We run the visitor centres at our group's plants, and want a host figure that greets people, points things out and bows.
It is a life-size standing android with a silver mechanical body. Our own exhibit workshop will build it.

1. Ten a year. The workshop is a small machine-building shop with two fitters. It has no production dies or injection moulds.
2. Adult in size: eyes 1.4 to 1.75 m above the floor, overall height below 1.9 m. Face, neck, forearms and hands must look and feel like skin. It stays on its spot and need not walk.
3. The base, with everything attached to it, fits within 1.0 × 0.75 m. The complete figure weighs 120 kg at most.
4. 40 separately controlled movements, spread over trunk, arms, hands, neck and face.
5. It bows 20° forward and turns its head 40° each way. It raises a straight arm from hanging to horizontal in 1 s, shuts its eyelids within 0.2 s and moves its mouth as it speaks.
6. Each hand holds a 0.2 kg sample throughout its gestures.
7. Standing loose on a level floor, in any pose, it must not tip when a visitor pushes it with 150 N at 1.4 m above the floor.
8. Visitors stand within arm's reach. After a stop, a power cut or a failed supply line it must hold its pose. No more than 24 V inside the figure.
9. It runs indoors in dry rooms, eight hours a day, and quietly enough to talk beside. Control equipment may stand in a cupboard nearby, joined by a lead that reaches the figure from behind along the floor.
10. Every site has mains power and dry compressed air at 5 bar.
11. An arm or the head can be exchanged on site with hand tools.

# The design

## What loads a figure that only stands

I estimate 103 kg for the figure and its base together. An arm weighs about 2 kg, with its centre 0.28 m from the shoulder. Held out level with its sample, it needs 2 × 9.81 × 0.28 + 0.2 × 9.81 × 0.565 = 6.6 N m.

The waist carries about 16 kg, centred 0.23 m above its pivot. At a 25° bow with both arms forward that is 16 × 9.81 × 0.23 × sin 25° + 2 × 6.6 = 28 N m. The visitor's push adds 150 × 1.4 = 210 N m at the floor.

## Air or motors

| Choice | For | Against |
|---|---|---|
| Geared electric motors | stiff, precise, few hoses | gravity-loaded joints need brakes to hold in a power cut; gear noise and heat beside visitors |
| Air, valves in the body | short tubes, quick | exhaust noise and valve heat in the chest |
| **Air, valves in a cupboard** | quiet figure, soft to push against | 76 tubes; lag in long lines |

I take the third. Only the two eye pans are electric, with 5 V servos. The other 38 axes use two tubes each. Every tube passes a pilot-operated check valve under the deck, so a stop or a burst supply hose traps the air in both ends of each actuator.

## Not tipping over

The deck is 900 × 555 × 12.7 mm steel, about 50 kg, with its feet under the front and rear edges. The front feet lie about 0.26 m ahead of the centre of mass. In the deepest bow, 103 × 9.81 × 0.26 − 28 = 235 N m remains, which resists 168 N at 1.4 m. A 6.35 mm deck saves 25 kg but resists only about 122 N, so it loses.

The legs are locked pivots, with fitted bolts at ankles and knees, so nothing relies on friction there. At the ankle each leg takes (150 × 1.295 + 28)/2 = 111 N m. Over the 28 mm between bolts, and two sides, that is 2.0 kN on a 6 mm shank, or 70 MPa. The knee's bolts are 20 mm apart and also see about 2.0 kN. The hip's two M8 screws, 27 mm apart in clearance holes, must hold about 1.9 kN by friction; a hard push may shift them slightly, so fitted bolts in reamed holes must replace them.

## A waist that bows and leans

A vane actuator turns the trunk, while a crossed-roller ring carries it. Above, two 32 mm cylinders stand in an inverted V in front of a cross. Together they bow the trunk; opposed, they lean it. A single one for the bow gives only 402 N × 45 mm = 18 N m, too little for 28. The pair gives 36, and springs round the rods add about 9 at full bow.

The price is a shared stroke: the whole 15° lean is available up to a bow of 18°, but only 3° at 25°.

## Shoulders that gain force as the arm rises

For the sideways spread I compare a plain crank with a pin in a straight slot. With a 37 mm stroke over 80°, the crank gives about 8.9 N m at the end, where the arm needs 6.5. The slot runs 19.5 mm from the pivot, so torque is 402 × 0.0195/cos²θ. It is lowest, 7.8 N m, at 27° of spread, where the arm needs 3.0, and reaches 21.6 N m at 80°.

The slot loads the arm fork's prongs. At full thrust one sees 334 × 13.9/(9.53 × 4.35²/6) = 154 MPa, repeatedly, so the forks are 7075-T6.

Torques at 5 bar, before seal friction, at the hardest pose:

| Axis | Needs, N m | Gives, N m |
|---|---|---|
| Waist bow, 25° | 28 | 36, without springs |
| Waist lean, 15°, one arm out | 16 | about 14, with the bow held against the springs |
| Shoulder lift, arm out | 10 | 26 |
| Shoulder swing, 110°, trunk bowed | 6.6 | 8.8 |
| Shoulder swing, 20° back, trunk bowed 25° | 4.7 | 4.0 |
| Elbow, either end | 2.1 | 3.8 |
| Upper-arm twist | 2.1 | 3.7 |
| Forearm twist | 0.3 | 0.7 |
| Wrist flexion, 40° | 0.38 | 0.61 |
| Finger curl | 0.08 | 0.19 |
| Neck root, trunk bowed | 3.2 | 5.5 |
| Head nod, trunk bowed | 1.6 | 4.9 |

The elbow cylinder's barrel is the upper arm itself, which saves a separate bone. Flanged ball bearings carry the large pivots, and bronze bushes the wrists.

## A face that moves under its skin

Six 8 mm slides draw magnets held in the skin. They pull with 21 N; I expect the skin to resist with about 11 N, still to be tested. The magnets sit in steel cups, so no cord is anchored in the silicone. Small cylinders move lids, eye tilt and jaw.

## Making ten a year without tooling

| Pieces | Material | Process and what it asks |
|---|---|---|
| Deck, skirts | S235 steel | laser and saw, welded |
| Soles, ankle cheeks, shin posts, shoulder walls | S235 steel | laser or saw; pivot seats finished on the mill |
| Frame plates | 6061-T6 | laser-cut from stock gauges, edges tapped in jigs; most turn over to serve both sides |
| Yokes, clavicles | 6061-T6 | milled from block |
| Crosses | C45 at the waist, 303 in wrist and head | milled |
| Folded covers, chest carrier | 5052-H32 | laser and brake; inner radius of one thickness |
| Armour, palms, face shell | PA12 | sintered; mostly 2.5 to 3 mm walls with bosses, no draft |
| Six skins | silicone | pressed in simple moulds, 2 to 3 mm thick |

Moulds are made only for the skins, because nothing else gives the feel. Cylinders, vane actuators, bearings and check valves are bought; the supplier makes the actuators to our strokes.

## Tubes, leads and service

Two 19 mm looms run from the rear socket through the check valves, up behind the legs and in a free bow behind the waist to two manifolds in the chest floor. Arm looms have a service loop at the shoulder. Three junction boards read the position sensors and send numbers, so voltage drop in the loom does not shift a reading.

Assembly runs upward: plinth, legs, pelvis, waist, chest and girdle, shoulders, neck, chest armour, head, remaining armour. The arms are built on the bench and hung last, then the hand skins are rolled on. To exchange an arm, the fitter removes its cap, slot pin and two pivot screws, opens the loom's clip, and pulls its tubes and leads from their ports.

## Check against the brief

| Target | Verdict |
|---|---|
| Ten a year, no production tooling | tooling met: only skin moulds; ten a year not shown: the hours per figure have to be worked out for two fitters |
| Eyes 1.4–1.75 m, height below 1.9 m | met: 1.58 m and 1.70 m |
| Skin on face, neck, forearms, hands | partly missed: the neck has skin only in front and none on its turning ring, the forearm only between its silver cuff and its black wrist ring, and the wrist joint none; look and feel to be tested |
| Base 1.0 × 0.75 m | met: 0.90 × 0.645 m with the hood |
| 120 kg | met: 103 kg, estimated |
| 40 movements | met: 40 |
| Bow 20°, head turn 40° | met: 25° and 50° |
| Arm level in 1 s | to be tested; needs about 0.3 L of free air in that second |
| Eyelids shut in 0.2 s, mouth with speech | to be tested; long 1.2 mm bores cause lag |
| 0.2 kg in each hand | missed at two extremes: full waist lean with an arm out, and straight arms swung back in a deep bow; grip to be tested |
| 150 N push | met by calculation: 168 N at the estimated 103 kg; 150 N needs at least 94 kg, centred 0.26 m behind the front feet, both to be confirmed by weighing under the front and rear feet |
| Pose held | missed if a tube bursts beyond the check valves; otherwise to be tested: they trap the air, but it may creep |
| Visitors within arm's reach | not shown: how hard a moving arm can strike, and where links can catch fingers, must be worked out and measured before release |
| 24 V | met: 5 V supply, and 7 V at the loudspeaker's peaks (3 W into 8 ohm) |
| 5 bar air, lead from behind | met: sized at 5 bar; leads leave the rear hood near the floor |
| Quiet, eight hours a day | to be tested |
| Arm or head exchange | to be tested |

The weak spots are known. Full lean cannot be held with one arm out, nor can straight arms be held fully back in a deep bow, so the controller limits both. With an arm out it allows 8° of lean, which takes 16 × 9.81 × 0.23 × sin 8° + 6.6 = 11.6 N m of the 14. Bow and backward swing may add up to 30°, which takes 6.6 × sin 30° = 3.3 N m of the 4.0. A tube that bursts beyond the check valves lets its own axis sag or be driven by the air in its other end, and an arm or the trunk may sink onto a visitor or swing into one. On the waist turn and every axis that carries weight, these valves must sit on the actuator's own ports, with a hand vent because pulling a tube then no longer empties the actuator, and the controller must vent their pilot air as soon as the joint strays; room for them and their pilot tubes has to be worked out, and as the pilot line is long, a test with a cut tube must show how far the joint moves before they shut. The waist springs reach about 800 MPa at full bow, so routine bows stop at 20° and spring life needs a test. Some combined poses make links meet, so the controller excludes them. The neck skin must go right round the neck and up to the chin, and the forearm sleeve up to the elbow and down over the wrist to the hand skin. There they cross joints that turn 50° and 75° each way and a wrist that bends 40° each way, and the sleeve must let the hand's tubes in; how has to be worked out. Both need larger moulds, and a test that head, elbow and wrist still move freely.

The model below still has all check valves under the deck, the short skins, and the hip's screws in clearance holes. The figure can't be released until all three have changed.

design.py (build123d, millimetres) builds the pieces and their assembly, and ends with product, the parts list, where each made piece names the folder of its shop programs. Its other words: bodies: what moves as one, the first standing still; joins: how the copies of a body hold; joints: a tree, each at 0 in the pose drawn; loops: pins that close a linkage; couples: gears, screws, belts and cables; springs: their two ends; cables: drawn only; order: each copy with the way it comes from, and how far; show: about six seconds of the product at work; bends: pressed aside as the other moves; limbs: a latch, tab or flap that bends as part of its piece; yearly: how many are made in a year; spec: the ratings, loads, sizes and flows of such a product; drives: what moves each axis; tools: tool points with their payload. Part 1 of 5:

FILE: design.py
"""Standing android with silver armour and 40 axes, driven by air. It faces -y, and its left side is +x."""

import functools
import math
import re
from collections import namedtuple
from contextlib import contextmanager

from build123d import *


# ================================================================ sizes

ORIGIN = (0, 0, 0)
OUT, IN, BACK, FRONT, UP, DOWN = (1, 0, 0), (-1, 0, 0), (0, 1, 0), (0, -1, 0), (0, 0, 1), (0, 0, -1)
ADD, CUT, KEEP = Mode.ADD, Mode.SUBTRACT, Mode.INTERSECT

# Stock: sheet gauges and inch bars
SHIM, T1, T2, T3, T5, T6, T10, T13 = 0.46, 1.52, 1.9, 3.04, 4.76, 6.35, 9.53, 12.7
BAR_19, BAR_25, BAR_32, BAR_64, BAR_76 = 19.05, 25.4, 31.75, 63.5, 76.2
WALL = 2.5  # of the sintered covers
PLAY = 0.5  # between a fork and what turns in it
PRESS, LIGHT_PRESS, KNURL = 0.02, 0.01, 0.08  # a dowel, and a bearing, is so much larger than its seat; a knurl than its pin
RUN, CUT_PLAY = 0.05, 0.3  # play on a pin, and in a laser-cut slot
LEAD_IN = 0.3  # chamfer at the mouth of a bearing's seat
BEND_K = 0.38
SEAM = 0.3  # width and depth of an engraved line

# Plinth
PLINTH_WIDTH, PLINTH_FRONT, PLINTH_BACK = 900, -300, 255
PAD_HEIGHT, SKIRT, SKIRT_WALL = 5, BAR_32, T5
DECK = PAD_HEIGHT + SKIRT + T13
HOOD_WIDTH, HOOD_DEPTH, HOOD_TOP = 320, 90, 48
LOOM_X, LOOM_HOLE, GLAND_X = 100, 22, 60
VALVE_BLOCK, VALVE_Y = (190, 45, 28), 182
PAD_X, ANCHOR_HOLES = 400, (50, 90)  # the feet; M8 holes for carrying handles or floor brackets, from each end of a side skirt
HEEL_SLOT, HEEL_SLOT_WIDTH = (80, 128), 26  # where the looms come up through the deck

# Legs
LEG_X, ANKLE_Y, ANKLE_Z, TOE_OUT = 100, -8, 105, 8
SHIN_LEAN, THIGH_LEAN = 3.5, 3
SHIN_POST, SHIN_FOOT, SHIN_TOP, ANKLE_SPACER = BAR_32, -40, 320, (-22, 57)
SHIN_RIBS = {283: (27,), 246: (49,), 210: (49,)}  # the height of each rib, and where its screws stand in the wings of the truss
KNEE_Y, KNEE_STRUT, KNEE_HALF, KNEE_LOCK = 26, 65, 42, 20
KNEE_PLATE_Z = SHIN_TOP + T10 + KNEE_STRUT
KNEE_LOW, KNEE_HIGH = KNEE_PLATE_Z + T13 / 2, 435
KNEE_YOKE_TOP, KNEE_YOKE_DEPTH, KNEE_FLANGE, KNEE_FLANGE_D = 36, 44, 10, 90
WEB_X, WEB_FRONT, WEB_RAIL, HIP_Z = 17, -45, 12, 365
THIGH_RIBS, THIGH_CROWN, WEB_BACK = (165, 208, 277), -55, 42

# Pelvis and waist
PELVIS_TOP, PELVIS_FRONT, PELVIS_HALF, CROTCH_Z, CROTCH_HALF = 997, -68, 102, 878, 30.5
HIP_DRUM, HIP_DRUM_D, HIP_BOLTS, LUG_Z = 8, 63, 25, 895
WAIST_Y, WAIST_Z = -25, 1127
RING_BORE, RING_D, RING_HEIGHT, RING_CIRCLES = 20, 70, 12, (28, 57)  # crossed-roller ring RU42
TABLE_Z, TABLE_FRONT, TABLE_EAR = PELVIS_TOP + RING_HEIGHT + 2 * SHIM, -58, -14
WAIST_SHAFT, WAIST_SQUARE = RING_BORE - RUN / 2, 14  # the shaft pilots the ring, and its square is pressed into the turntable
WAIST_CROSS, WAIST_FOOT_X, WAIST_LUG_X, WAIST_LEVER = 39, 48, 16.5, 50
CLEVIS_HALF, CLEVIS_PIN, CLEVIS_RING, WAIST_NOSE = 36.5, 5, (18, 8), 12
SPRING_D, SPRING_WIRE, SPRING_COILS, SPRING_FREE, SPRING_FITTED, SPRING_NUT = 33, 2.2, 3, 54, 37, (20, 4)

# Chest and shoulder girdle
FLOOR_Z, FLOOR_HALF, FLOOR_BACK, CHEST_FRONT = 1154, 94, 78, -84
FLOOR_TOP = FLOOR_Z + T10
ANCHOR_X, ANCHOR_Z, SWING_ANCHOR = 57, 1175, (33, -49)
MANIFOLD, MANIFOLD_AT, MANIFOLD_HEIGHT, MANIFOLD_SCREWS = (32, 68), (38, 28), 18, 78  # it stands so high on each side of the floor
BREATH, BREATH_Y, BREATH_HALF, BREATH_FOOT, BREATH_TOP, BREATH_TABLE = 5, -64.5, 21, 7, 80, 7
SPINE_BACK, SPINE_SCREWS, GIRDLE_Z, GIRDLE_TOP = 78, [(x, y) for x in (-10, 10) for y in (21, 71)], 1245, 1384
POST_Y, SHOULDER_Z, WEB_DOWELS = 50, 1355, (42, 61)
SLEEVE_BORE, SLEEVE_D, SLEEVE_COLLAR = 12.2, 16, 22  # between the inner rings of the lift and swing bearings
THRUST_WASHER, THRUST_GAP = (24, 8.1, 1.5), 1.6  # at each end of a reach post
SHOULDER_WALL_X, SHOULDER_HALF, SHOULDER_X = 48, 22.5, 146
TIE_SCREWS = [(105, 1380), (115, 1376), (126, 1373), (137, 1373)]
SWING_CRANK, SWING_CRANK_ANGLE, SWING_RANGE = 42, -43, (-20, 110)
CLAVICLE_FOOT_Z, CLAVICLE_FOOT_BEVEL = 1296, 35
SLOT_SLOPE, SLOT_LEVER, SLOT_START, SPREAD_PIN, SPREAD_PIN_LENGTH, SPREAD_NOSE = 19, 19.5, -27, 6, 55.2, 25

# Arms, measured down from the shoulder, the elbow and the wrist
ARM_OFFSET, ARM_HEAD, UPPER_ARM, FOREARM = 12, 48, 265, 230
ELBOW_Y, ELBOW_CRANK, ELBOW_CRANK_ANGLE, ELBOW_LINK, ELBOW_PIN, ELBOW_HALF = 18, 25, 20, 26, 4, 13
ELBOW_RANGE, SPREAD_RANGE, SHOE = (0, 115), (0, 80), 12
KNUCKLE_END, SLEEVE_START, SLEEVE_END = 33, 92, 204
WRIST_CROSS, WRIST_CHEEK, HAND_CHEEK, WRIST_LEVER = 12, 3, 4, 11.5
WRIST_PIN, WRIST_BUSH = (3, 8), (5, 7)  # the bush's outside and flange
PALM_START, KNUCKLES, FINGER_LEVER, FINGER_PIN, KNUCKLE_PIN_LENGTH, HAND_SKIN = 17, 90, 6.5, 3, 55, 2.2

# Neck and head
NECK_Y, NECK_Z, NECK_BASE, NECK_PLATE, NECK_RING_D = 6, 1406, 11.5, 6, 86
HEAD_Z, HEAD_CROSS, HEAD_BASE = 97.5, 22, 22
EYE_X, EYE_Y, EYE_Z, EYE_R, IRIS, LID_GAP, LID, EYE_PIN = 30, -61, 73, 13, 11.5, 0.5, 1.2, 3
JAW_Y, JAW_Z, JAW_PIN, JAW_PIN_LENGTH, JAW_LEVER, JAW_LEVER_X, JAW_ARM = -26, 34, 4, 28, 23, 7.5, 16
FACE_SKIN, FACE_SHELL, BARB = 3, 2, 5.6
MAGNET, MAGNET_FLANGE, MAGNET_SUNK, MAGNET_LIP = (6, 4), (8, 1.5), 0.5, 1
STUD, STUD_BARB, STUD_NECK, STUD_HEAD, STUD_SEAT = (3, 2.5), (3.8, 1.5), (5, 1.3), (7, 0.9), 0.4

NECK_BOW, NECK_TURN, FINGER_CURL = 7, 15, 20
Pose = namedtuple("Pose", "spread twist elbow roll deviation flexion")
ARM_POSES = {1: Pose(9, 0, 68, -6, -6, 37), -1: Pose(15, -12, 70, 0, 4, 19)}

# Air: 5 bar in use, 6 bar at the regulator's limit
BAR, PEAK_BAR = 5, 6
AIR_TETHER, SIGNAL_TETHER, LOOM = 26, 8, 19
ARM_LOOM, ARM_BUNDLE, CABLE_TIE = 11, 7, (0.9, 2.5)  # to the shoulder and down the arm; a tie's thickness and width
CLIP_WALL, CLIP_WIDTH, THIGH_CLIP, SHOULDER_CLIP = 1.7, 10, (-WEB_X, WEB_BACK, 315), (99, SHOULDER_HALF + T5, 1380)
TRAVEL = 400

# Fasteners
PITCH = {2: 0.4, 2.5: 0.45, 3: 0.5, 4: 0.7, 5: 0.8, 6: 1, 8: 1.25}
CLEARANCE = {2: 2.4, 2.5: 2.9, 2.9: 3.4, 3: 3.4, 4: 4.5, 5: 5.5, 6: 6.6, 8: 9}
COUNTERBORE = {2: 4.4, 2.5: 5.4, 2.9: 6.4, 3: 6.4, 4: 8.2, 5: 10, 6: 11, 8: 15}
PILOT = {2: 1.6, 2.9: 2.3}
CAP_HEAD = {2: (3.8, 1.5), 2.5: (4.5, 2), 3: (5.5, 2.5), 4: (7, 3), 5: (8.5, 4), 6: (10, 5), 8: (13, 6)}  # across, key
BUTTON_HEAD = {3: (5.7, 2), 4: (7.6, 2.5), 5: (9.5, 3), 6: (10.5, 4), 8: (14, 5)}
FITTED = {6: 5, 8: 6}  # the thread of a fitted bolt, by its shoulder
SCREW_NAMES = {"ISO4762": "Cap screw", "ISO7380": "Button screw", "TAPPING": "Tapping screw"}

# Flanged bearings whose inner ring stands proud, and the shoulder screws that go through them
Bearing = namedtuple("Bearing", "bore outside width flange lip proud thread screwed head key preload grams")
BEARINGS = {
    "F685": Bearing(5, 11, 5, 12.5, 1, 1.4, 4, 5, 2.5, 2.5, 30, 2),
    "F688": Bearing(8, 16, 5, 18, 1.1, 1.5, 6, 7, 3, 4, 50, 4),
    "F6901": Bearing(12, 24, 6, 26.5, 1.5, 1.9, 8, 8, 4, 6, 180, 11),
}
WAVE_FITTED, WAVE_FREE = 2, 3.5  # a wave spring under one head of each pair takes up what the fork strays
SHOULDER_STEP, PILOT_DEPTH = 2, 1.2  # between stock lengths; a shoulder enters its seat so far at least

# The supplier makes all air actuators to order, with these strokes and mountings; their sensors, seals and end bumpers are not drawn
# Ball eyes by their screw, and the air cylinders that hang between them
Eye = namedtuple("Eye", "ball neck length width outside bolt")  # the neck ends in a conical seat as wide as the ball
EYES = {2: Eye(5.4, 3.4, 6, 2, 7.5, 10), 3: Eye(8, 5, 9, 3, 11.5, 14), 5: Eye(13, 8, 15, 4.5, 19, 25)}
Air = namedtuple("Air", "bore stroke shut across square tail body rod screw grams")
CYLINDERS = {
    "Waist cylinder": Air(32, 37, 93, 45, True, 12, 50, 12, 5, 290),  # its rod bearing and seal lie in a nose inside the spring, its potentiometer outside
    "Swing cylinder": Air(32, 79, 143, 34, False, 16, 112, 10, 5, 350),  # its eye is set on its thread so that the bumper stops the raised arm before the rod meets the clavicle
    "Girdle cylinder": Air(25, 35, 121, 29, False, 16, 64, 8, 5, 170),
    "Neck cylinder": Air(20, 25, 158, 22, False, 12, 60, 6, 3, 110),
    "Head cylinder": Air(16, 45, 99, 19, False, 13, 67, 5, 3, 65),
    "Wrist cylinder": Air(10, 25, 115, 12, False, 6, 41, 3, 2, 24),
    "Lever cylinder": Air(10, 10, 53.5, 12, False, 6, 31, 3, 2, 18),
    "Jaw cylinder": Air(16, 10, 59, 19, False, 13, 34, 5, 3, 45),
    "Eye cylinder": Air(6, 20, 58, 8, False, 8, 36, 2.5, 2, 10),
    "Upper lid cylinder": Air(6, 15, 62, 8, False, 8, 36, 2.5, 2, 10),
    "Lower lid cylinder": Air(6, 5, 64.5, 8, False, 8, 36, 2.5, 2, 10),
}
# Compact cylinders that are part of a link: bore, stroke, across, length, bolt square, rod, grams, nose with the rod bearing, length of that bearing in the barrel
Compact = namedtuple("Compact", "bore stroke across length bolts rod grams nose guide", defaults=[0, 5])
KNEE_CYLINDER = Compact(50, 0, 64, KNEE_STRUT, 50, 0, 330)  # the barrel alone
SPREAD_CYLINDER = Compact(32, 37, 45, 53, 34, 10, 230, 7)
ELBOW_CYLINDER = Compact(25, 44, 40, 76, 28, 8, 250, 6, 20)  # its long rod bearing takes the side thrust of the link
# Vane actuators with their own bearings: across, length, table across, table height, bolt circles, N m, grams
Vane = namedtuple("Vane", "across length table height rear front torque grams")
VANES = {
    "Waist vane": Vane(60, 100, 0, 0, 46, 0, 15, 980),  # two vanes from radius 10 to 24, 77 long: 18.3 N m less friction
    "Arm vane": Vane(54, 47, 52, 10, 36, 36, 3.7, 390),
    "Forearm vane": Vane(42, 30, 38, 6, 32, 22, 0.7, 150),
    "Neck vane": Vane(42, 28, 38, 6, 32, 28, 1.45, 160),
}
BOARD, BOARD_CORNER, BOARD_HOLES, BOARD_THICK, BOARD_SPACER = (56, 40), 2, (49, 33), 1.6, 5
BOARD_SEATS = {"chest": (BAR_32 / 2, SPINE_BACK - BAR_64 / 2, GIRDLE_Z - 33), "head": (T6 / 2, 14, 142)}
BOARD_PLUGS = {"J1": (0, -15), "J2": (0, 15), "J3": (22, 0), "J4": (-23, 5), "J5": (-23, -5), "J6": (-16.5, 5.6), "J7": (-16.5, -5.6)}

# Materials and finishes
ALUMINIUM, BENDING_ALUMINIUM, STEEL, NYLON, SILICONE = "aluminium 6061-T6", "aluminium 5052-H32", "mild steel S235", "PA12", "silicone"
SATIN, GREY_ANODISED, BLACK_ANODISED, BLACKED = "aluminium", "#8b8f8c anodised aluminium", "#3d4246 anodised aluminium", "blackened steel"
SILVER, PEWTER, GUNMETAL, CHARCOAL, PLINTH_GREY = "#b4b9bd metallic paint", "#959a9d metallic paint", "#74787a metallic paint", "#3c4448 paint", "#545c5c paint"
SKIN, SKIN_PAINT, NATURAL = "#f3d5b0 rubber", "#f3d5b0 paint", "#ece6d6 plastic"

# ================================================================ features

VIEWS = {"x": Plane.YZ, "y": Plane.XZ, "z": Plane.XY}
AXES = {"x": Vector(OUT), "y": Vector(BACK), "z": Vector(UP)}


def polar(radius, angle, centre=(0, 0)):
    return centre[0] + radius * math.cos(math.radians(angle)), centre[1] + radius * math.sin(math.radians(angle))


def bolt_circle(d, count, z, first=0, centre=(0, 0)):
    return [(*polar(d / 2, first + k * 360 / count, centre), z) for k in range(count)]


def both(half):
    """An outline that is symmetric about its second axis, from one half."""
    return [*half, *((-p[0], *p[1:]) for p in reversed(half) if p[0])]


def oblong(u0, u1, v0, v1, radius=0):
    return [(u0, v0, radius), (u1, v0, radius), (u1, v1, radius), (u0, v1, radius)]


def slot(a, b, width):
    """The outline of a bar or slot with round ends about a and b."""
    along = (Vector(*b) - Vector(*a)).normalized() * width / 2
    across = Vector(-along.Y, along.X)
    a, b = Vector(*a) - along, Vector(*b) + along
    return [(p.X, p.Y, width / 2) for p in (a - across, b - across, b + across, a + across)]


def outline(points):
    """A sketch through corners (u, v) or (u, v, radius). A radius is made smaller where its sides are too short."""
    if isinstance(points, Face):
        return points
    corners = [Vector(p[0], p[1]) for p in points]
    count = len(corners)
    ways = [((corners[k - 1] - c).normalized(), (corners[(k + 1) % count] - c).normalized()) for k, c in enumerate(corners)]
    halves = [math.radians(a.get_angle(b)) / 2 for a, b in ways]
    wanted = [(p[2] if len(p) > 2 else 0) / math.tan(h) for p, h in zip(points, halves)]
    room = [min(1, (corners[k] - corners[k - 1]).length / max(wanted[k] + wanted[k - 1], 1e-9)) for k in range(count)]
    backs = [w * min(room[k], room[(k + 1) % count]) for k, w in enumerate(wanted)]
    edges = []
    for k, (corner, (a, b), back) in enumerate(zip(corners, ways, backs)):
        start = corners[k - 1] + ways[k - 1][1] * backs[k - 1]
        if (corner + a * back - start).length > 1e-5:
            edges.append(Edge.make_line(start, corner + a * back))
        if back > 1e-5:
            edges.append(Edge.make_tangent_arc(corner + a * back, -a, corner + b * back))
    return Face(Wire(edges))


def disc(d, u=0, v=0):
    return Face(Wire.make_circle(d / 2, Plane((u, v, 0))))


def prism(axis, points, lo, hi):
    """An outline seen along x (y, z), y (x, z) or z (x, y), as a solid from lo to hi."""
    return Solid.extrude(Pos(AXES[axis] * lo) * (VIEWS[axis] * outline(points)), AXES[axis] * (hi - lo))


def pad(axis, points, lo, hi, mode=ADD):
    extrude(Pos(AXES[axis] * lo) * (VIEWS[axis] * outline(points)), hi - lo, dir=AXES[axis], mode=mode)


def sheet(thickness, points, *windows):
    """A flat piece about z = 0, with its windows."""
    pad("z", points, -thickness / 2, thickness / 2)
    for window in windows:
        pad("z", window, -thickness, thickness, CUT)


def rod(a, b, d):
    a, b = Vector(a), Vector(b)
    return Solid.make_cylinder(d / 2, (b - a).length, Plane(a, z_dir=b - a))


def peg(a, b, d, mode=ADD):
    add(rod(a, b, d), mode=mode)


def turned(profile, mode=ADD):
    """A profile (radius, z), revolved about z."""
    revolve(Plane.XZ * outline(profile), Axis.Z, mode=mode)


def ball(d, centre=ORIGIN):
    return Pos(centre) * Solid.make_sphere(d / 2)


def hexagon(across):
    return [polar(across / math.sqrt(3), 60 * k) for k in range(6)]


def screw_holes(name):
    """Cuts the tapped holes, clearance holes, counterbores and seats that the fastenings below ask of this piece."""
    blank, cutters = blanks.setdefault(name, BuildPart._get_context().part), []
    for kind, d, a, b, pitch in bores.get(name, []):
        a, b = Vector(a), Vector(b)
        way = (b - a).normalized()
        if kind == "tap":
            end = b + way * 2 * pitch
            if blank.solids()[0].is_inside(end + way * (0.3 * d + 0.8)):
                cutters.append(rod(b - way, end, d - pitch))
            else:
                b = end + way * (0.3 * d + 1)
        cutters.append(Solid.make_cone(d / 2 + LEAD_IN + 0.3, d / 2 - 0.1, LEAD_IN + 0.4, Plane(a, z_dir=way)) if kind == "lead-in" else rod(a, b, d))
    while cutters:
        apart = []
        for cutter in list(cutters):
            if not any(cutter.bounding_box().overlaps(other.bounding_box()) for other in apart):
                apart.append(cutter)
                cutters.remove(cutter)
        add(apart, mode=CUT)


# ---------------------------------------------------------------- bent sheet

Folded = namedtuple("Folded", "thickness outline windows bends seams", defaults=[()])  # bends: (from, to, degrees back), the flange to the right; seams are engraved


def fold(thickness, bend):
    """The axis of a bend with an inner radius of one thickness, its allowance, and the move that takes its flange out of the flat."""
    a, b, angle = Vector(*bend[0]), Vector(*bend[1]), bend[2]
    along = (b - a).normalized()
    across = Vector(along.Y, -along.X)
    allowance = math.radians(angle) * thickness * (1 + BEND_K)
    axis = Axis(a - across * allowance / 2 - Vector(0, 0, thickness), along)
    move = Pos(axis.position) * Location(ORIGIN, tuple(along), angle) * Pos(-axis.position - across * allowance)
    return axis, across, allowance, move


def flat_of(folded):
    return outline(folded.outline).cut(*map(outline, folded.windows)).face() if folded.windows else outline(folded.outline)


def bent(folded):
    """The sheet on z = 0, its flanges bent back one after the other from the outermost."""
    body = Solid.extrude(flat_of(folded), (0, 0, folded.thickness))
    for seam in folded.seams:
        body = body.cut(prism("z", slot(*seam, SEAM), folded.thickness - SEAM, folded.thickness)).solid()
    for bend in folded.bends:
        axis, across, allowance, move = fold(folded.thickness, bend)
        stays = body.split(Plane(axis.position, z_dir=across), Keep.BOTTOM)
        flange = body.split(Plane(axis.position + across * allowance, z_dir=across), Keep.TOP)
        root = stays.faces().filter_by(Plane(axis.position, z_dir=across)).sort_by(Axis(ORIGIN, across))[-1]
        body = stays.fuse(Solid.revolve(root, bend[2], axis), move * flange).solid()
    return body


def on_flange(folded, bends, u, v, z=0):
    """Where a point of the flat lies once these bends are made, and the way that its face looks."""
    place = Pos(u, v, z)
    for k in bends:
        place = fold(folded.thickness, folded.bends[k])[3] * place
    return place.position, Plane(place).z_dir


def upright(v, y=0):
    """A point or direction of a sketch that faces the front from y, in the link's coordinates."""
    return Vector(v.X, y - v.Z, v.Y)


# ---------------------------------------------------------------- sculpted covers


def through(points, count):
    """So many points on a smooth curve through the given ones."""
    curve = Edge.make_spline([Vector(p) for p in points], parameters=list(range(len(points))))
    return [Vector(curve.geom_adaptor().Value(k * (len(points) - 1) / (count - 1))) for k in range(count)]


def sculpt(rows, wall=WALL, lift=0, fine=13):
    """A shell whose outer face runs through rows of points. Seen from outside, the rows run to the right and follow each other upward."""
    columns = list(zip(*(through(row, max(fine, 2 * len(row) + 1)) for row in rows)))
    grid = list(zip(*(through(column, fine) for column in columns)))
    near = lambda things, k: (things[max(k - 1, 0)], things[min(k + 1, len(things) - 1)])
    normals = [[(near(row, k)[1] - near(row, k)[0]).cross(near(grid, i)[1][k] - near(grid, i)[0][k]).normalized() for k in range(len(row))] for i, row in enumerate(grid)]
    layers = [[[p + n * depth for p, n in zip(*pair)] for pair in zip(grid, normals)] for depth in (lift, lift - wall)]
    outer, inner = (Face.make_surface_from_array_of_points(layer, 0.02, min_deg=3, max_deg=3) for layer in layers)
    return Solid(Shell([outer, inner, *map(Face.make_surface_from_curves, outer.edges(), inner.edges())]))


def mirrored_rows(halves):
    """Rows across the middle plane, from their halves on the left side."""
    return [[*((-x, y, z) for x, y, z in reversed(half) if x), *half] for half in halves]


def posts(shell, points, way, d=9):
    """Bosses from points on a frame, along way, into the wall of a cover."""
    for point in points:
        plane = Plane(Vector(point), z_dir=Vector(way))
        starts = [plane.from_local_coords((*polar(d / 2, 60 * k), 0)) for k in range(6)]
        hits = [[(p - start).dot(plane.z_dir) for p, _ in shell.find_intersection_points(Axis(start, plane.z_dir))] for start in starts]
        reach = min(sorted(h for h in hit if h > 0)[1] for hit in hits if sum(h > 0 for h in hit) > 1)
        peg(point, plane.origin + plane.z_dir * (reach - 0.5), d)


def other_hand(make):
    with BuildPart() as part:
        add(make().mirror(Plane.YZ))
    return part.part


def between(table, at):
    """The row of a table at this value of its first column, on curves that never overshoot."""
    k = min(max(sum(row[0] <= at for row in table) - 1, 0), len(table) - 2)
    rate = lambda i, c: (table[i + 1][c] - table[i][c]) / (table[i + 1][0] - table[i][0])
    step = table[k + 1][0] - table[k][0]
    t, values = min(max((at - table[k][0]) / step, 0), 1), []
    for c in range(1, len(table[0])):
        pairs = [(rate(max(i - 1, 0), c), rate(min(i, len(table) - 2), c)) for i in (k, k + 1)]
        p, q = (2 * a * b / (a + b) * step if a * b > 0 else 0 for a, b in pairs)
        values.append((1 + 2 * t) * (1 - t) ** 2 * table[k][c] + t * (1 - t) ** 2 * p + t * t * (3 - 2 * t) * table[k + 1][c] + t * t * (t - 1) * q)
    return values


def loop_through(points):
    return Wire([Edge.make_spline([Vector(p) for p in points], periodic=True, parameters=list(range(len(points) + 1)))])


def oval(z, x0, x1, y0, y1, fullness=2, count=20):
    """A section across z; fullness 2 is an ellipse."""
    swell = lambda c: math.copysign(abs(c) ** (2 / fullness), c)
    turns = [polar(1, 100 + k * 360 / count) for k in range(count)]
    return loop_through([((x0 + x1 + (x1 - x0) * swell(u)) / 2, (y0 + y1 + (y1 - y0) * swell(v)) / 2, z) for u, v in turns])


def ovals(table, inset=0, lo=None, hi=None, count=12):
    """A smooth solid through rows (z, x0, x1, y0, y1, fullness)."""
    lo, hi = table[0][0] if lo is None else lo, table[-1][0] if hi is None else hi
    rows = [(z, *between(table, z)) for z in (lo + (hi - lo) * k / (count - 1) for k in range(count))]
    return Solid.make_loft([oval(z, x0 + inset, x1 - inset, y0 + inset, y1 - inset, n) for z, x0, x1, y0, y1, n in rows])

# ================================================================ links, copies and fastenings

pieces, places, bodies, links, bores, blanks = ({} for _ in range(6))
joins, joints, loops, couples, drives, springs, cables, limbs, bends, tools = ([] for _ in range(10))
order = []
benches = [order]


class Link:
    """A rigid body with its own coordinates. Sizes are written for the left side; side -1 mirrors them."""

    def __init__(self, name, at=Location(), side=1):
        self.name, self.at, self.side = name, at, side
        bodies.setdefault(name, [])
        links.setdefault(name, self)

    def point(self, p):
        x, y, z = p
        return (self.at * Pos(self.side * x, y, z)).position

    def way(self, v):
        return (self.point(v) - self.point(ORIGIN)).normalized()

    def path(self, *moves):
        return [listed(self.point(move) - self.point(ORIGIN)) for move in moves]

    def place(self, origin=ORIGIN, z=UP, x=None, flip="y"):
        """Where a copy lies. On the right side it is turned over, about the axis in which the piece is symmetric."""
        x = x or (BACK if abs(Vector(z).normalized().X) > 0.9 else OUT)
        x = Vector(x) - Vector(z).normalized() * Vector(x).dot(Vector(z).normalized())
        x_sign, z_sign = (self.side if flip == axis else 1 for axis in "xz")
        return Plane(self.point(origin), self.way(x) * x_sign, self.way(z) * z_sign).location

    def child(self, name, origin=ORIGIN, axis=UP, angle=0):
        turn = Location(ORIGIN, (axis[0], self.side * axis[1], self.side * axis[2]), angle)
        return Link(name, self.at * Pos(self.side * origin[0], origin[1], origin[2]) * turn, self.side)

    def on(self, side):
        return Link(self.name, self.at, side)

    def sides(self):
        return self.on(1), self.on(-1)

    def named(self, word):
        return f"{'Left' if self.side > 0 else 'Right'} {word}"


def made(name, material, finish, **words):
    """Lists the piece that the function below it models."""
    pieces[name] = {"folder": name.lower().replace(" ", "_"), "material": material, "finish": finish, **words}
    return functools.cache


def bought(name, what, finish, material, grams):
    pieces.setdefault(name, {"bought": what, "finish": finish, "material": material, "grams": round(grams, 1)})
    return name


def listed(v):
    return [round(c, 10) for c in v]


def copy_of(piece, link, place):
    places.setdefault(piece, []).append(place)
    bodies[link.name].append(name := f"{piece}-{len(places[piece])}")
    return name


def step(copies, way, travel=TRAVEL, **words):
    comes = any("put" in earlier for earlier in benches[-1]) and "in_place" not in words and "path" not in words
    benches[-1].append({"put": list(copies), **({"from": listed(way), "travel": travel} if comes else {}), **words})


def put(piece, link, come=UP, at=ORIGIN, z=UP, x=None, flip="x", **words):
    """One copy on a link, brought in from the direction come."""
    step([name := copy_of(piece, link, link.place(at, z, x, flip))], link.way(come), **words)
    return name


def plate(piece, link, come, at, facing, **words):
    """A flat piece, whose sketch shows the link from the front, from the side or from above."""
    return put(piece, link, come, at, facing, flip="z", **words)


@contextmanager
def bench(name, link, come, **words):
    """What is put in this block is built aside, then brought in as one."""
    benches.append([])
    yield
    steps = benches.pop()
    benches[-1].append({"group": name, "steps": steps})
    step(["@" + name], link.way(come), **words)


def bore(copy, kind, d, point, inward, start, end, pitch=0):
    """Notes a hole for the piece of that copy, in the piece's own coordinates."""
    piece, _, number = copy.rpartition("-")
    back = places[piece][int(number) - 1].inverse()
    a, b = (tuple(listed((back * Pos(point + inward * depth)).position)) for depth in (start, end))
    if not any(h[:2] == (kind, d) and math.dist(h[2], a) + math.dist(h[3], b) < 0.02 for h in bores.setdefault(piece, [])):
        bores[piece].append((kind, d, a, b, pitch))
        if kind == "tap" and "bought" in pieces[piece]:
            pieces[piece].setdefault("threads", []).append({"male": False, "d": d, "pitch": pitch, "from": a, "to": b})


def screws(spec, link, points, come, into, *through, grip, sunk=0, travel=TRAVEL, finish="stainless steel"):
    """Screws into points on the face of the copy into. Their heads bear grip above it, in counterbores sunk deep.
    Those in metal go in with medium thread locker."""
    standard, d, length = re.fullmatch(r"(\w+) M?([\d.]+)x([\d.]+)", spec).groups()
    d, engaged, inward = float(d), float(length) - grip, -link.way(come)
    name = f"{SCREW_NAMES[standard]} {spec.split()[1]}"
    if standard == "ISO4762" and pieces[into.rpartition("-")[0]]["material"] == NYLON:  # sintered nylon isn't tapped
        standard, name = "TAPPING", bought(f"Forming screw {d:g}x{length}", f"thread-forming socket screw for plastics {d:g} x {length}", "stainless steel", "stainless steel 304", 0.3)
        pieces[name]["threads"] = [{"male": True, "d": d, "pitch": -PITCH[d], "from": [0, 0, 0], "to": [0, 0, -float(length)]}]
    else:
        pieces[name] = {"bought": spec, "finish": finish}
    step([copy_of(name, link, link.place(Vector(p) + Vector(come).normalized() * grip, come)) for p in points], -inward, travel)
    for p in map(link.point, points):
        if standard == "TAPPING":
            bore(into, "pilot", PILOT[d], p, inward, -0.3, engaged + 1)
        else:
            bore(into, "tap", d, p, inward, -0.3, engaged + 2 * PITCH[d], PITCH[d])
        for copy in through:
            bore(copy, "clear", CLEARANCE[d], p, inward, -grip - 0.3, 0.3)
        if sunk:
            bore(through[0], "counterbore", COUNTERBORE[d], p, inward, -grip - sunk, -grip)


def stock_shoulder(length):
    """The stock length of a shoulder that passes through so much and enters its seat."""
    return SHOULDER_STEP * math.ceil((length + PILOT_DEPTH) / SHOULDER_STEP)


def fitted_bolt(d, link, at, out, into, through, grip):
    """A bolt whose shoulder fills a reamed hole in the copy through and a seat in the copy into, so that a locked joint doesn't rely on friction."""
    thread, shoulder = FITTED[d], stock_shoulder(grip + 1)
    name = bought(f"Fitted bolt {d}x{shoulder:g}", f"button-head shoulder screw {d} x {shoulder:g}, M{thread}, class 12.9, with locking patch", "steel", "alloy steel 42CrMo4", 0.13 * d**2)
    pieces[name]["threads"] = [{"male": True, "d": thread, "pitch": PITCH[thread], "from": [0, 0, -shoulder], "to": [0, 0, -shoulder - 1.5 * thread]}]
    put(name, link, out, Vector(at) + Vector(out) * grip, out, flip="y")
    bore(through, "ream", d + RUN / 2, link.point(at), -link.way(out), -grip - 0.3, 0.3)
    bore(into, "seat", d + RUN / 2, link.point(at), -link.way(out), -0.3, shoulder - grip + PLAY)
    bore(into, "tap", thread, link.point(at), -link.way(out), -0.3, shoulder - grip + 1.5 * thread + 2 * PITCH[thread], PITCH[thread])


def dowel(d, length, link, centre, come, tight, loose, name=None, play=RUN / 2):
    """A dowel pin, or the bought pin of that name, pressed into the copies tight; the copies loose turn or slip on it."""
    name = name or f"Dowel {d}x{length}"
    pieces.setdefault(name, {"bought": f"ISO2338 {d}x{length}", "finish": "steel"})
    pin = put(name, link, come, Vector(centre) - Vector(come) * length / 2, come, flip="y")
    joins.extend([pin, copy, "press"] for copy in tight)
    for copy in (*tight, *loose):
        bore(copy, "ream" if copy in tight or play < CUT_PLAY else "clear", d - PRESS if copy in tight else d + play, link.point(centre), -link.way(come), -length, length / 2 + 1)


def knurled_pin(name, d, length):
    return bought(name, f"knurled pin {d} x {length}", "stainless steel", "stainless steel 303", 0.0062 * d**2 * length)


def bearing(size, outer, inner, seat, at, out, depth):
    """A flanged bearing, pressed into the copy seat. Its flange lies on the face at, in the coordinates of outer."""
    b, place = BEARINGS[size], outer.place(at, out)
    names = [bought(f"{size} {ring} ring", f"flanged ball bearing {size}ZZ with extended inner ring", "steel", "bearing steel 100Cr6", b.grams * share) for ring, share in (("outer", 0.7), ("inner", 0.3))]
    step(rings := [copy_of(names[0], outer, place), copy_of(names[1], inner, place)], outer.way(out), travel=60)
    joins.append([rings[0], seat, "press"])
    if depth:
        bore(seat, "ream", b.outside - LIGHT_PRESS, outer.point(at), -outer.way(out), -0.3, depth + 0.3)
    bore(seat, "lead-in", b.outside - LIGHT_PRESS, outer.point(at), -outer.way(out), -0.3, LEAD_IN + 0.5)


def pivot_screw(size, outer, inner, into, at, out, reach, gap=0, clamps=None):
    """A shoulder screw through the bearing at, its head gap above the inner ring. Its shoulder bottoms in a bored seat of the copy into, which begins reach below the flange.
    clamps: shoulder and thread length of one that stays off the seat's floor, and clamps the inner rings against that copy."""
    b = BEARINGS[size]
    shoulder, screwed = clamps or (stock_shoulder(reach + b.proud + gap), b.screwed)
    end = shoulder - b.proud - gap
    name = bought(f"Shoulder screw {b.bore}x{shoulder:g}", f"low-head shoulder screw {b.bore} x {shoulder:g}, M{b.thread}, class 12.9, with locking patch", "steel", "alloy steel 42CrMo4", 0.0062 * b.bore**2 * (shoulder + 8))
    pieces[name]["threads"] = [{"male": True, "d": b.thread, "pitch": PITCH[b.thread], "from": [0, 0, -shoulder], "to": [0, 0, -shoulder - screwed]}]
    step([copy_of(name, inner, outer.place(Vector(at) + Vector(out) * (b.proud + gap), out))], outer.way(out))
    bore(into, "seat", b.bore + RUN / 2, outer.point(at), -outer.way(out), reach - 0.3, end + PLAY * bool(clamps))
    bore(into, "tap", b.thread, outer.point(at), -outer.way(out), reach - 0.3, end + screwed + 2 * PITCH[b.thread], PITCH[b.thread])


def bearing_pair(outer, inner, seat, centre, axis):
    """Two F6901 in a bar BAR_25 thick, with a sleeve between their inner rings."""
    bearing("F6901", outer, inner, seat, Vector(centre) - Vector(axis) * BAR_25 / 2, -Vector(axis), 0)
    step([copy_of("Bearing sleeve", inner, outer.place(centre, axis))], outer.way(axis), travel=60)
    bearing("F6901", outer, inner, seat, Vector(centre) + Vector(axis) * BAR_25 / 2, axis, BAR_25)


def fork_bearings(size, outer, inner, seats, centre, axis, half, cheek):
    """Presses a bearing into each cheek of a fork whose inner faces lie half + PLAY from centre. Returns the step that screws the inner piece in, with the wave spring on the side of axis."""
    b, faces = BEARINGS[size], [(Vector(centre) + Vector(axis) * s * (half + PLAY + cheek), Vector(axis) * s) for s in (1, -1)]
    for seat, (at, out) in zip(seats, faces):
        bearing(size, outer, inner, seat, at, out, cheek)

    def screw_in(*intos):
        what = f"wave spring washer for a {b.bore} mm shaft, free height {WAVE_FREE}, {b.preload} N at {WAVE_FITTED}"
        washer = bought(f"Wave washer {b.bore}", what, "steel", "spring steel", 0.005 * b.bore**2)
        step([copy_of(washer, inner, outer.place(faces[0][0] + Vector(axis) * b.proud, axis))], outer.way(axis), travel=60)
        for into, (at, out), gap in zip(intos, faces, (WAVE_FITTED, 0)):
            pivot_screw(size, outer, inner, into, at, out, cheek + PLAY, gap)

    return screw_in


def fork_bushes(outer, inner, seat, centre, axis, cheek):
    """Presses a bush into each cheek of a wrist fork, from inside. Returns the step that pins the cross in."""
    (d, length), face, ways = WRIST_PIN, WRIST_CROSS / 2 + PLAY, [Vector(axis) * s for s in (1, -1)]
    bush = bought("Wrist bush", f"oiled bronze flanged bush {d} x {WRIST_BUSH[0]} x {WRIST_CHEEK}", "bronze", "sintered bronze", 0.4)
    for out in ways:
        at = Vector(centre) + out * face
        joins.append([put(bush, outer, -out, at, out, flip="y", path=outer.path(out * -face, out * -face + out.cross(Vector(UP)) * 80)), seat, "press"])
        bore(seat, "ream", WRIST_BUSH[0] - PRESS, outer.point(at), -outer.way(out), -cheek - 0.3, 0.3)

    def pin_in(cross):
        bore(cross, "ream", d - PRESS, inner.point(ORIGIN), inner.way(axis), -face, face)
        for out in ways:
            dowel(d, length, inner, out * WRIST_CROSS / 2, out, [cross], [])

    return pin_in


def hinge(name, parent, child, at, axis, span=None, posed=0):
    """A joint through at, in the child's coordinates. span counts from the neutral pose, and posed is where it stands."""
    joint = {"name": name, "type": "hinge", "on": parent.name, "moves": child.name, "at": listed(child.point(at)), "axis": listed(child.way(axis) * child.side)}
    joints.append({**joint, "range": [a - posed for a in span]} if span else joint)


def slide(name, parent, child, at, way, span=None):
    joint = {"name": name, "type": "slide", "on": parent.name, "moves": child.name, "at": listed(at), "axis": listed(way)}
    joints.append({**joint, "range": list(span)} if span else joint)


def grommet(hole, length, link, wall, at, come):
    """A hole for a loom, lined with a rubber bush whose barb catches behind the wall."""
    bore(wall, "clear", hole, link.point(at), -link.way(come), -0.3, length + 0.3)
    bush = bought(f"Grommet {hole}", f"rubber cable bush for a {hole} mm hole, {length:g} long", "black rubber", "EPDM rubber", 0.005 * hole * length)
    joins.append([put(bush, link, come, at, come, flip="y", travel=length + 8), wall, "snap"])


def in_clip(d):
    """How far beside its screw and above its seat a clip holds a loom."""
    return d / 2 + CLIP_WALL + CLIP_WIDTH / 2, d / 2 + CLIP_WALL


def loom_clip(d, link, at, beside):
    """A clip on a face that looks back."""
    return put(bought(f"Loom clip {d}", f"P-clip for a {d} mm bundle, {CLIP_WIDTH} wide", "black plastic", "nylon PA66", 0.08 * d), link, BACK, at, BACK, beside, flip="y")


def skin_over(joint, name, skin, bone, *box):
    """The part of a skin that lies in the box is carried along by the bone or stud inside it."""
    under = next(other for other in joints if other["name"] == joint)
    limbs.append({"name": name, "of": skin, "box": box, **{word: under[word] for word in ("at", "axis", "range")}})
    couples.append({"follows": name, "drive": joint, "ratio": 1, "between": [skin, bone]})  # it stretches where it turns


def drive(joint, by, rated, speed, partner=None, reserve=PEAK_BAR / BAR):
    """rated: what it gives in its weaker direction, in the middle of the range; a crank gives less toward the ends"""
    drives.append({"joint": joint, "by": list(by), "rated": rated, "peak": round(rated * reserve, 2), "speed": speed, "brake": False, **({"with": partner} if partner else {})})


def unit(kind, what, grams, fixed, moving, come, finish="aluminium", parts=("body", "rod")):
    """The fixed and the moving part of a bought actuator, each as (link, place)."""
    names = [bought(f"{kind} {parts[0]}", what, finish, "aluminium 6063-T6", 0.75 * grams), bought(f"{kind} {parts[1]}", what, "steel", "stainless steel 304", 0.25 * grams)]
    step(copies := [copy_of(name, *where) for name, where in zip(names, (fixed, moving))], fixed[0].way(come))
    return copies


def vane(kind, link, turning, at, z, come):
    """A vane actuator whose rear face lies at, with its table toward -z."""
    v = VANES[kind]
    what = f"vane rotary air actuator {v.across} x {v.length}, {v.torque} N m at 0.5 MPa, with bearings and potentiometer"
    origin = link.point(at)
    return unit(kind, what, v.grams, (link, link.place(at, z, flip="x")), (turning, Pos(origin - turning.place(ORIGIN, z).position) * turning.place(ORIGIN, z, flip="x")), come, parts=("body", "output"))


End = namedtuple("End", "link copy at out pin", defaults=[None])  # where a ball eye sits: a point of a face, the way out of it, and in a clevis the name and length of its pin


def eye_screw(kind, end):
    """On metal a screw of class 12.9 clamps the ball's wide seat, which takes the bending. In nylon the ball lies between two lugs, on a pin."""
    d = CYLINDERS[kind].screw
    if end.pin:
        name, length = end.pin
        dowel(d, length, end.link, Vector(end.at) + Vector(end.out) * EYES[d].length / 2, end.out, [end.copy], [], knurled_pin(name, d, length))
    else:
        screws(f"ISO4762 M{d}x{EYES[d].bolt}", end.link, [end.at], end.out, end.copy, grip=EYES[d].length, finish="blackened steel")


def cylinder(kind, name, foot, head, come, ports=BACK, fitted=None, screwed=None):
    """An air cylinder between two ball eyes; fitted puts more on it, on the bench; screwed: the ends that are fastened now, if not both."""
    c, eye = CYLINDERS[kind], EYES[CYLINDERS[kind].screw]
    what = f"double-acting air cylinder {c.bore} x {c.stroke}, 0.7 MPa, with ball eyes, bumpers and potentiometer"
    bought(f"{kind} body", what, "aluminium", "aluminium 6063-T6", 0.7 * c.grams)
    bought(f"{kind} rod", what, "chrome", "stainless steel 304", 0.26 * c.grams)
    bought(f"{kind} ball", what, "chrome", "bearing steel 100Cr6", 0.02 * c.grams)
    centres = [Vector(end.at) + Vector(end.out) * eye.length / 2 for end in (foot, head)]
    a, b = foot.link.point(centres[0]), head.link.point(centres[1])
    along = (b - a).normalized()
    flats = [end.link.way(end.out).cross(along) for end in (foot, head)]
    barrel, piston = (Link(f"{name} {part}", Plane(p, flat * math.copysign(1, flat.dot(foot.link.way(ports))), along).location) for part, p, flat in zip(("barrel", "rod"), (a, b), flats))
    copies = [copy_of(f"{kind} body", barrel, barrel.at), copy_of(f"{kind} rod", piston, piston.at)]
    balls = [copy_of(f"{kind} ball", end.link, end.link.place(centre, end.out)) for end, centre in zip((foot, head), centres)]
    if fitted:
        with bench(name, foot.link, come):
            step(copies + balls, along)
            fitted(barrel, piston, copies, (b - a).length)
    else:
        step(copies + balls, foot.link.way(come))
    joints.append({"name": f"{name} foot", "type": "ball", "on": foot.link.name, "moves": barrel.name, "at": listed(a), "axis": listed(along)})
    slide(f"{name} stroke", barrel, piston, a, along)
    loops.append({"between": [piston.name, head.link.name], "at": listed(b), "type": "ball"})
    for end in screwed or (foot, head):
        eye_screw(kind, end)
    return copies

# ================================================================ bought parts


def make_cap_screw(d, length):
    across, key = CAP_HEAD[d]
    with BuildPart() as part:
        turned([(0, -length), (0.38 * d, -length), (d / 2, 0.12 * d - length), (d / 2, 0), (across / 2, 0), (across / 2, 0.9 * d), (0.45 * across, d), (0, d)])
        pad("z", hexagon(key), 0.45 * d, d, CUT)
    return part.part


def make_button_screw(d, length):
    (across, key), high = BUTTON_HEAD[d], 0.55 * d
    with BuildPart() as part:
        with BuildSketch(Plane.XZ):
            with BuildLine():
                Polyline((0.21 * across, high), (0, high), (0, -length), (0.38 * d, -length), (d / 2, 0.12 * d - length), (d / 2, 0), (across / 2, 0), (across / 2, 0.15 * high))
                RadiusArc((across / 2, 0.15 * high), (0.21 * across, high), -0.6 * across)
            make_face()
        revolve()
        pad("z", hexagon(key), 0.4 * high, high, CUT)
    return part.part


def make_tapping_screw(d, length):
    with BuildPart() as part:
        turned([(0, -length), (0.1 * d, -length), (d / 2, 0.8 * d - length), (d / 2, 0), (0.95 * d, 0), (0.95 * d, 0.48 * d), (0.62 * d, 0.83 * d), (0, 0.83 * d)])
        pad("z", hexagon(0.7 * d), 0.4 * d, d, CUT)
    return part.part


def make_shoulder_screw(size, shoulder, screwed=0):
    b = BEARINGS[size]
    head, tip = b.bore / 2 + 0.18 * (b.outside - b.bore), -shoulder - (screwed or b.screwed)
    with BuildPart() as part:
        turned([(0, tip), (0.4 * b.thread, tip), (b.thread / 2, tip + 0.1 * b.thread), (b.thread / 2, -shoulder), (b.bore / 2, -shoulder), (b.bore / 2, 0), (head, 0), (head, b.head - 0.3), (head - 0.3, b.head), (0, b.head)])
        pad("z", hexagon(b.key), 0.2 * b.head, b.head, CUT)
    return part.part


def make_wave_washer(size):
    b = BEARINGS[size]
    return make_spacer(b.bore + 0.36 * (b.outside - b.bore), b.bore + 0.2, WAVE_FITTED)


def make_fitted_bolt(d, shoulder):
    thread = FITTED[d]
    tip = -shoulder - 1.5 * thread
    with BuildPart() as part:
        add(make_button_screw(d, shoulder + d))
        pad("z", disc(2 * d), -shoulder - d, -shoulder, CUT)
        turned([(0, tip), (0.4 * thread, tip), (thread / 2, tip + 0.1 * thread), (thread / 2, -shoulder), (0, -shoulder)])
    return part.part


def make_headed_pin(name, d, length):
    head = d / 2 + 1.5
    with BuildPart() as part:
        turned([(0, -length), (d / 2 - 0.3, -length), (d / 2, 0.6 - length), (d / 2, 0), (head, 0), (head, 0.9), (head - 0.3, 1.2), (0, 1.2)])
        screw_holes(name)
    return part.part


def make_knurled_pin(d, length, knurl):
    """knurl: how far the knurl lies from the middle."""
    with BuildPart() as part:
        add(make_dowel(d, length))
        middle = length / 2 + knurl
        peg((0, 0, middle - 1.5), (0, 0, middle + 1.5), d + KNURL)
    return part.part


def make_wrist_bush():
    inside, (outside, flange) = (WRIST_PIN[0] + RUN) / 2, WRIST_BUSH
    with BuildPart() as part:
        turned([(inside, RUN - PLAY), (flange / 2, RUN - PLAY), (flange / 2, 0), (outside / 2, 0), (outside / 2, WRIST_CHEEK - LEAD_IN), (outside / 2 - LEAD_IN, WRIST_CHEEK), (inside, WRIST_CHEEK)])
    return part.part


def make_dowel(d, length):
    with BuildPart() as part:
        turned([(0, 0), (d / 2 - 0.3, 0), (d / 2, 0.6), (d / 2, length - 0.6), (d / 2 - 0.3, length), (0, length)])
    return part.part


def make_bearing_ring(size, ring):
    b = BEARINGS[size]
    race, bottom = b.bore / 2 + 0.18 * (b.outside - b.bore), b.lip - b.width
    balls = [(race + reach * 0.15 * (b.outside - b.bore), bottom + share * b.width) for reach, share in ((0, 0.3), (1, 0.4), (1, 0.6), (0, 0.7))]
    with BuildPart() as part:
        if ring == "inner":
            turned([(b.bore / 2, bottom), (race, bottom), *balls, (race, b.proud), (b.bore / 2, b.proud)])
        else:
            turned([(race + 0.1, bottom), (b.outside / 2 - 0.2, bottom), (b.outside / 2, bottom + 0.2), (b.outside / 2, 0), (b.flange / 2, 0), (b.flange / 2, b.lip), (race + 0.1, b.lip), *((r + 0.1, z) for r, z in balls[::-1])])
    return part.part


def make_spacer(d, bore_d, length):
    with BuildPart() as part:
        turned(oblong(bore_d / 2, d / 2, 0, length))
    return part.part


def make_ankle_spacer():
    with BuildPart() as part:
        pad("x", disc(8), -SHIN_POST / 2, SHIN_POST / 2)
        screw_holes("Ankle spacer")
    return part.part


def make_loom_clip(d):
    """It lies on z = 0 with its screw at the origin; the loom runs along y."""
    x, z = in_clip(d)
    with BuildPart() as part:
        pad("y", disc(d + 2 * CLIP_WALL, x, z), -CLIP_WIDTH / 2, CLIP_WIDTH / 2)
        pad("y", oblong(-CLIP_WIDTH / 2, x, 0, 2 * CLIP_WALL), -CLIP_WIDTH / 2, CLIP_WIDTH / 2)
        pad("y", disc(d, x, z), -CLIP_WIDTH, CLIP_WIDTH, CUT)
        screw_holes(f"Loom clip {d}")
    return part.part


def make_spring_nut():
    d, high = SPRING_NUT
    with BuildPart() as part:
        turned([(d / 2, 0), (SPRING_D / 2, 0), (SPRING_D / 2, high - 1), (SPRING_D / 2 - 2, high), (d / 2, high)])
        with PolarLocations(SPRING_D / 2, 4):
            Box(3, 4, 4 * high, mode=CUT)
    return part.part


def make_rubber_foot():
    with BuildPart() as part:
        turned([(0, 0), (15, 0), (12.6, -PAD_HEIGHT), (0, -PAD_HEIGHT)])
    return part.part


def make_grommet(hole, length, wall):
    r = hole / 2
    with BuildPart() as part:
        turned([(r - 1, -length), (r - 0.4, -length), (r + 0.1, 0.5 - length), (r + 0.1, -wall - 1.2), (r + 0.6, -wall), (r + 0.1, -wall), (r + 0.1, 0), (r + 1.5, 0), (r + 1.5, 1.5, 1), (r - 1, 1.5, 1)])
    return part.part


def make_heel_grommet():
    ends = [(0, y) for y in HEEL_SLOT]
    with BuildPart() as part:
        pad("z", slot(*ends, HEEL_SLOT_WIDTH + 3), 0, 1.5)
        pad("z", slot(*ends, HEEL_SLOT_WIDTH + 0.2), -T13, 0)
        pad("z", slot(*ends, HEEL_SLOT_WIDTH + 1.2), -T13 - 1.2, -T13)
        pad("z", slot(*ends, HEEL_SLOT_WIDTH - 2), -T13 - 2, 2, CUT)
    return part.part


def make_skin_stud():
    (shank, grip), (barb, point), (neck, high), (head, thick) = STUD, STUD_BARB, STUD_NECK, STUD_HEAD
    with BuildPart() as part:
        turned([(0, -grip - point), (shank / 2 - 0.3, -grip - point), (barb / 2, -grip), (shank / 2, -grip), (shank / 2, 0), (neck / 2, 0), (neck / 2, high), (head / 2, high), (head / 2, high + thick), (0, high + thick)])
        pad("y", oblong(-0.5, 0.5, -grip - point, 0), -barb, barb, CUT)
    return part.part


def button_socket(at, way, neck, head):
    """An undercut socket in a skin, a little tighter than the neck and the head that it grips."""
    under = at + way * neck[1]
    return rod(at - way, under, neck[0] - 0.2).fuse(rod(under, under + way * head[1], head[0] - 0.2))


def make_magnet():
    with BuildPart() as part:
        for d, high in (MAGNET_FLANGE, MAGNET):
            peg(ORIGIN, (0, 0, high), d)
    return part.part

def compact_barrel(across, lo, hi, turn=45):
    """The extruded barrel of a compact cylinder: chamfered corners, and two sensor grooves in each face."""
    half, corner, groove = across / 2, across * 0.09, across * 0.07
    face = [(half, corner - half), *((u, s * across * 0.27 + v) for s in (-1, 1) for u, v in ((half, -groove / 2), (half - groove, -groove / 2), (half - groove, groove / 2), (half, groove / 2))), (half, half - corner)]
    pad("z", [polar(math.hypot(u, v), math.degrees(math.atan2(v, u)) + turn + 90 * k) for k in range(4) for u, v in face], lo, hi)


def air_ports(radius, heights, d, angle=0):
    """Push-in elbows."""
    for z in heights:
        peg((*polar(radius - 1, angle), z), (*polar(radius + 0.7 * d, angle), z), d)


def ball_eye(eye, shank):
    """A rod eye about y, its shank toward z = shank."""
    pad("y", disc(eye.outside), -eye.width / 2, eye.width / 2)
    pad("y", oblong(-eye.outside / 4, eye.outside / 4, *sorted((0, shank))), -eye.width / 2, eye.width / 2)
    add(Rot(90, 0, 0) * ball(eye.ball + 0.1), mode=CUT)


def port_places(kind):
    """How far out a cylinder's two ports stand, their heights, their size and their angle."""
    c = CYLINDERS[kind]
    inset = 3.6 if c.square else 3 * min(3, c.bore / 4)
    return c.across * (0.64 if c.square else 0.5), (c.tail + inset, c.tail + c.body - inset), min(7, c.across / 2.6), -90 * (kind == "Neck cylinder")


def make_cylinder_body(kind):
    c = CYLINDERS[kind]
    front, end = c.tail + c.body, min(3, c.bore / 4)
    with BuildPart() as part:
        ball_eye(EYES[c.screw], c.tail + 1)
        if c.square:
            compact_barrel(c.across, c.tail, front)
            peg((0, 0, front - 1), (0, 0, front + WAIST_NOSE), SPRING_D - 2 * SPRING_WIRE - 1)
            pad("y", both([(7, c.tail + 4), (4, c.tail + 12, 8), (4, front)]), -0.655 * c.across, 0.655 * c.across)  # the potentiometer's strip
        else:
            turned([(0, c.tail), (c.across / 2 - end, c.tail), (c.across / 2, c.tail + end), (c.across / 2, front - end), (c.across / 2 - end, front), (0, front)])
        air_ports(*port_places(kind))
        turned([(0, c.tail + end), (c.bore / 2, c.tail + end), (c.bore / 2, c.tail + c.stroke + 3 * end), (c.rod / 2 + RUN, c.tail + c.stroke + 3 * end), (c.rod / 2 + RUN, front + WAIST_NOSE), (0, front + WAIST_NOSE)], CUT)
    return part.part


def make_cylinder_rod(kind):
    c = CYLINDERS[kind]
    eye, end = EYES[c.screw], min(3, c.bore / 4)
    neck, tail = -0.6 * eye.outside, c.tail + end - c.shut
    with BuildPart() as part:
        ball_eye(eye, neck - 1)
        turned([(0, neck), (c.rod / 2, neck), (c.rod / 2, tail + 2 * end), (c.bore / 2 - RUN, tail + 2 * end), (c.bore / 2 - RUN, tail), (0, tail)])
        if c.square:
            peg((0, 0, neck - 7), (0, 0, neck), SPRING_NUT[0])  # threaded for the spring nut
    return part.part


def make_cylinder_ball(kind):
    c = CYLINDERS[kind]
    eye = EYES[c.screw]
    r, half = eye.ball / 2, eye.length / 2
    with BuildPart() as part:
        Sphere(r)
        turned([(0, -half), (r, -half), (r, 0.2 * c.screw - half), (eye.neck / 2, 0.4 * c.screw - half), (eye.neck / 2, half), (0, half)])
        Cylinder(c.screw / 2 + RUN / 2, eye.length, mode=CUT)
    return part.part


def piston_room(c, front):
    """The bore of a compact cylinder whose rod leaves downward at z = front."""
    floor = front + c.guide
    top = floor + c.stroke + 6
    turned([(0, front - c.nose), (c.rod / 2 + RUN, front - c.nose), (c.rod / 2 + RUN, floor), (c.bore / 2, floor), (c.bore / 2, top), (0, top)], CUT)


def piston_rod(c, shut, neck):
    """The piston and rod above a pin at z = 0, which stands shut below the cylinder when it is drawn in."""
    top = shut + c.guide + c.stroke + 6
    turned([(0, neck), (c.rod / 2, neck), (c.rod / 2, top - 6), (c.bore / 2 - RUN, top - 6), (c.bore / 2 - RUN, top), (0, top)])


def make_knee_cylinder():  # the legs are locked, and the barrel stands as a strut
    c = KNEE_CYLINDER
    with BuildPart() as part:
        compact_barrel(c.across, 0, c.length)
        pad("z", oblong(-3.5, 3.5, -0.65 * c.across, 0), 0, c.length)  # sensor rail
        peg(ORIGIN, (0, 0, c.length), c.bore, CUT)
        with PolarLocations(c.bolts / math.sqrt(2), 4):
            Hole(CLEARANCE[5] / 2)
    return part.part


def make_spread_cylinder_body():
    c = SPREAD_CYLINDER
    with BuildPart() as part:
        pad("z", oblong(-c.across / 2, c.across / 2, -c.across / 2, c.across / 2, 3), 0, c.length)
        peg(ORIGIN, (0, 0, -c.nose), 22)
        air_ports(c.across / 2, (4, c.length - 5), 6, 180)
        piston_room(c, 0)
        screw_holes("Spread cylinder body")
    return part.part


def make_spread_cylinder_rod():
    with BuildPart() as part:
        pad("y", disc(SPREAD_PIN + 6), -12, 12)
        piston_rod(SPREAD_CYLINDER, SPREAD_NOSE + SLOT_LEVER * math.tan(math.radians(SLOT_START)) - 0.6, 0)
        screw_holes("Spread cylinder rod")
    return part.part


def make_elbow_cylinder_body():
    c = ELBOW_CYLINDER
    with BuildPart() as part:
        compact_barrel(c.across, 0, c.length)
        for angle in (-45, -135):  # potentiometer and its guard
            add(Rot(0, 0, angle) * prism("x", oblong(-7, 7, 10, c.length - 10, 2), c.across / 2 - 1, c.across / 2 + 2))
            add([Rot(0, 0, angle) * prism("x", shape, c.across / 2, c.across / 2 + 4) for shape in (oblong(-6, 6, c.length - 19, c.length - 11, 1), disc(9, 0, 18))])  # terminal block and slider
        air_ports(c.across / 2, (12, c.length - 12), 7, 45)
        air_ports(c.across / 2, (12, c.length - 12), 7, 135)
        peg(ORIGIN, (0, 0, -c.nose), 2 * c.rod)
        piston_room(c, 0)
        screw_holes("Elbow cylinder body")
    return part.part


def make_elbow_cylinder_rod():
    with BuildPart() as part:
        pad("x", [(-4.5, 10), (-4.5, -4.5, 4.5), (4.5, -4.5, 4.5), (4.5, 10)], -6, 6)
        pad("x", oblong(-6, 6, -6, 6), -(T6 + CUT_PLAY) / 2, (T6 + CUT_PLAY) / 2, CUT)
        piston_rod(ELBOW_CYLINDER, ELBOW_NOSE - elbow_rod_height(ELBOW_RANGE[1]) - 0.4, 9)  # it bottoms before the crank's dead centre
        screw_holes("Elbow cylinder rod")
    return part.part


def make_vane_body(kind):
    v = VANES[kind]
    r = v.across / 2
    with BuildPart() as part:
        turned([(0, 0), (r - 1, 0), (r, -1), (r, -8), (r - 0.5, -8.5), (r, -9), (r, 1 - v.length), (r - 1, -v.length), (0, -v.length)])
        if v.table:
            air_ports(r, (-0.3 * v.length - 3, -0.75 * v.length), 7 if r > 25 else 5, 90)
            for angle in (-60, -120) if kind == "Arm vane" else ():  # the screws of its fixed vane
                add(Rot(0, 0, angle) * rod((r - 1, 0, -13), (r + 2, 0, -13), 6.5).cut(rod((r + 0.5, 0, -13), (r + 2, 0, -13), 2.5)))
            turned([(0, -v.length), (5 + RUN, -v.length), (5 + RUN, 6 - v.length), (r - 10, 6 - v.length), (r - 10, -10), (0, -10)], CUT)
        else:
            air_ports(r, (-20, 20 - v.length), 8, 90)
            turned([(0, 0), (WAIST_SHAFT / 2 + RUN, 0), (WAIST_SHAFT / 2 + RUN, -15), (r - 6, -15), (r - 6, 8 - v.length), (0, 8 - v.length)], CUT)
        screw_holes(f"{kind} body")
    return part.part


def make_vane_output(kind):
    v = VANES[kind]
    r = v.across / 2
    with BuildPart() as part:
        if v.table:
            face, rim = -v.length - v.height, v.table / 2
            turned([(0, face), (rim - 1, face), (rim, face + 1), (rim, -v.length - PLAY), (5, -v.length - PLAY), (5, 6.1 - v.length), (r - 10.1, 6.1 - v.length), (r - 10.1, -10.1), (0, -10.1)])
        else:
            top = TABLE_Z + T10 - (PELVIS_TOP - T10) - 1
            turned([(0, top), (WAIST_SHAFT / 2 - 0.5, top), (WAIST_SHAFT / 2, top - 0.5), (WAIST_SHAFT / 2, -15.1), (r - 6.1, -15.1), (r - 6.1, 8.1 - v.length), (0, 8.1 - v.length)])
            pad("z", disc(2 * WAIST_SHAFT).cut(outline(oblong(*[-WAIST_SQUARE / 2, WAIST_SQUARE / 2] * 2))).face(), top - 9.5, top, CUT)
        screw_holes(f"{kind} output")
    return part.part


def make_slewing_ring(ring):
    race = sum(RING_CIRCLES) / 4
    with BuildPart() as part:
        if ring == "inner":
            turned([(RING_BORE / 2, 0), (race - 1, 0), (race - 1, 4), (race + 1, 6), (race - 1, 8), (race - 1, RING_HEIGHT), (RING_BORE / 2, RING_HEIGHT)])
        else:
            turned([(race - 0.9, 0), (RING_D / 2, 0), (RING_D / 2, RING_HEIGHT), (race - 0.9, RING_HEIGHT), (race - 0.9, 8), (race + 1.1, 6), (race - 0.9, 4)])
        screw_holes(f"Slewing {ring} ring")
    return part.part


def breath_rail(play):
    """The section of the dovetail rail on the table's back."""
    back = CHEST_FRONT + BREATH_TABLE - BREATH_Y
    return both([(4 + play, back - 1), (7 + play, back + 4 + play)])
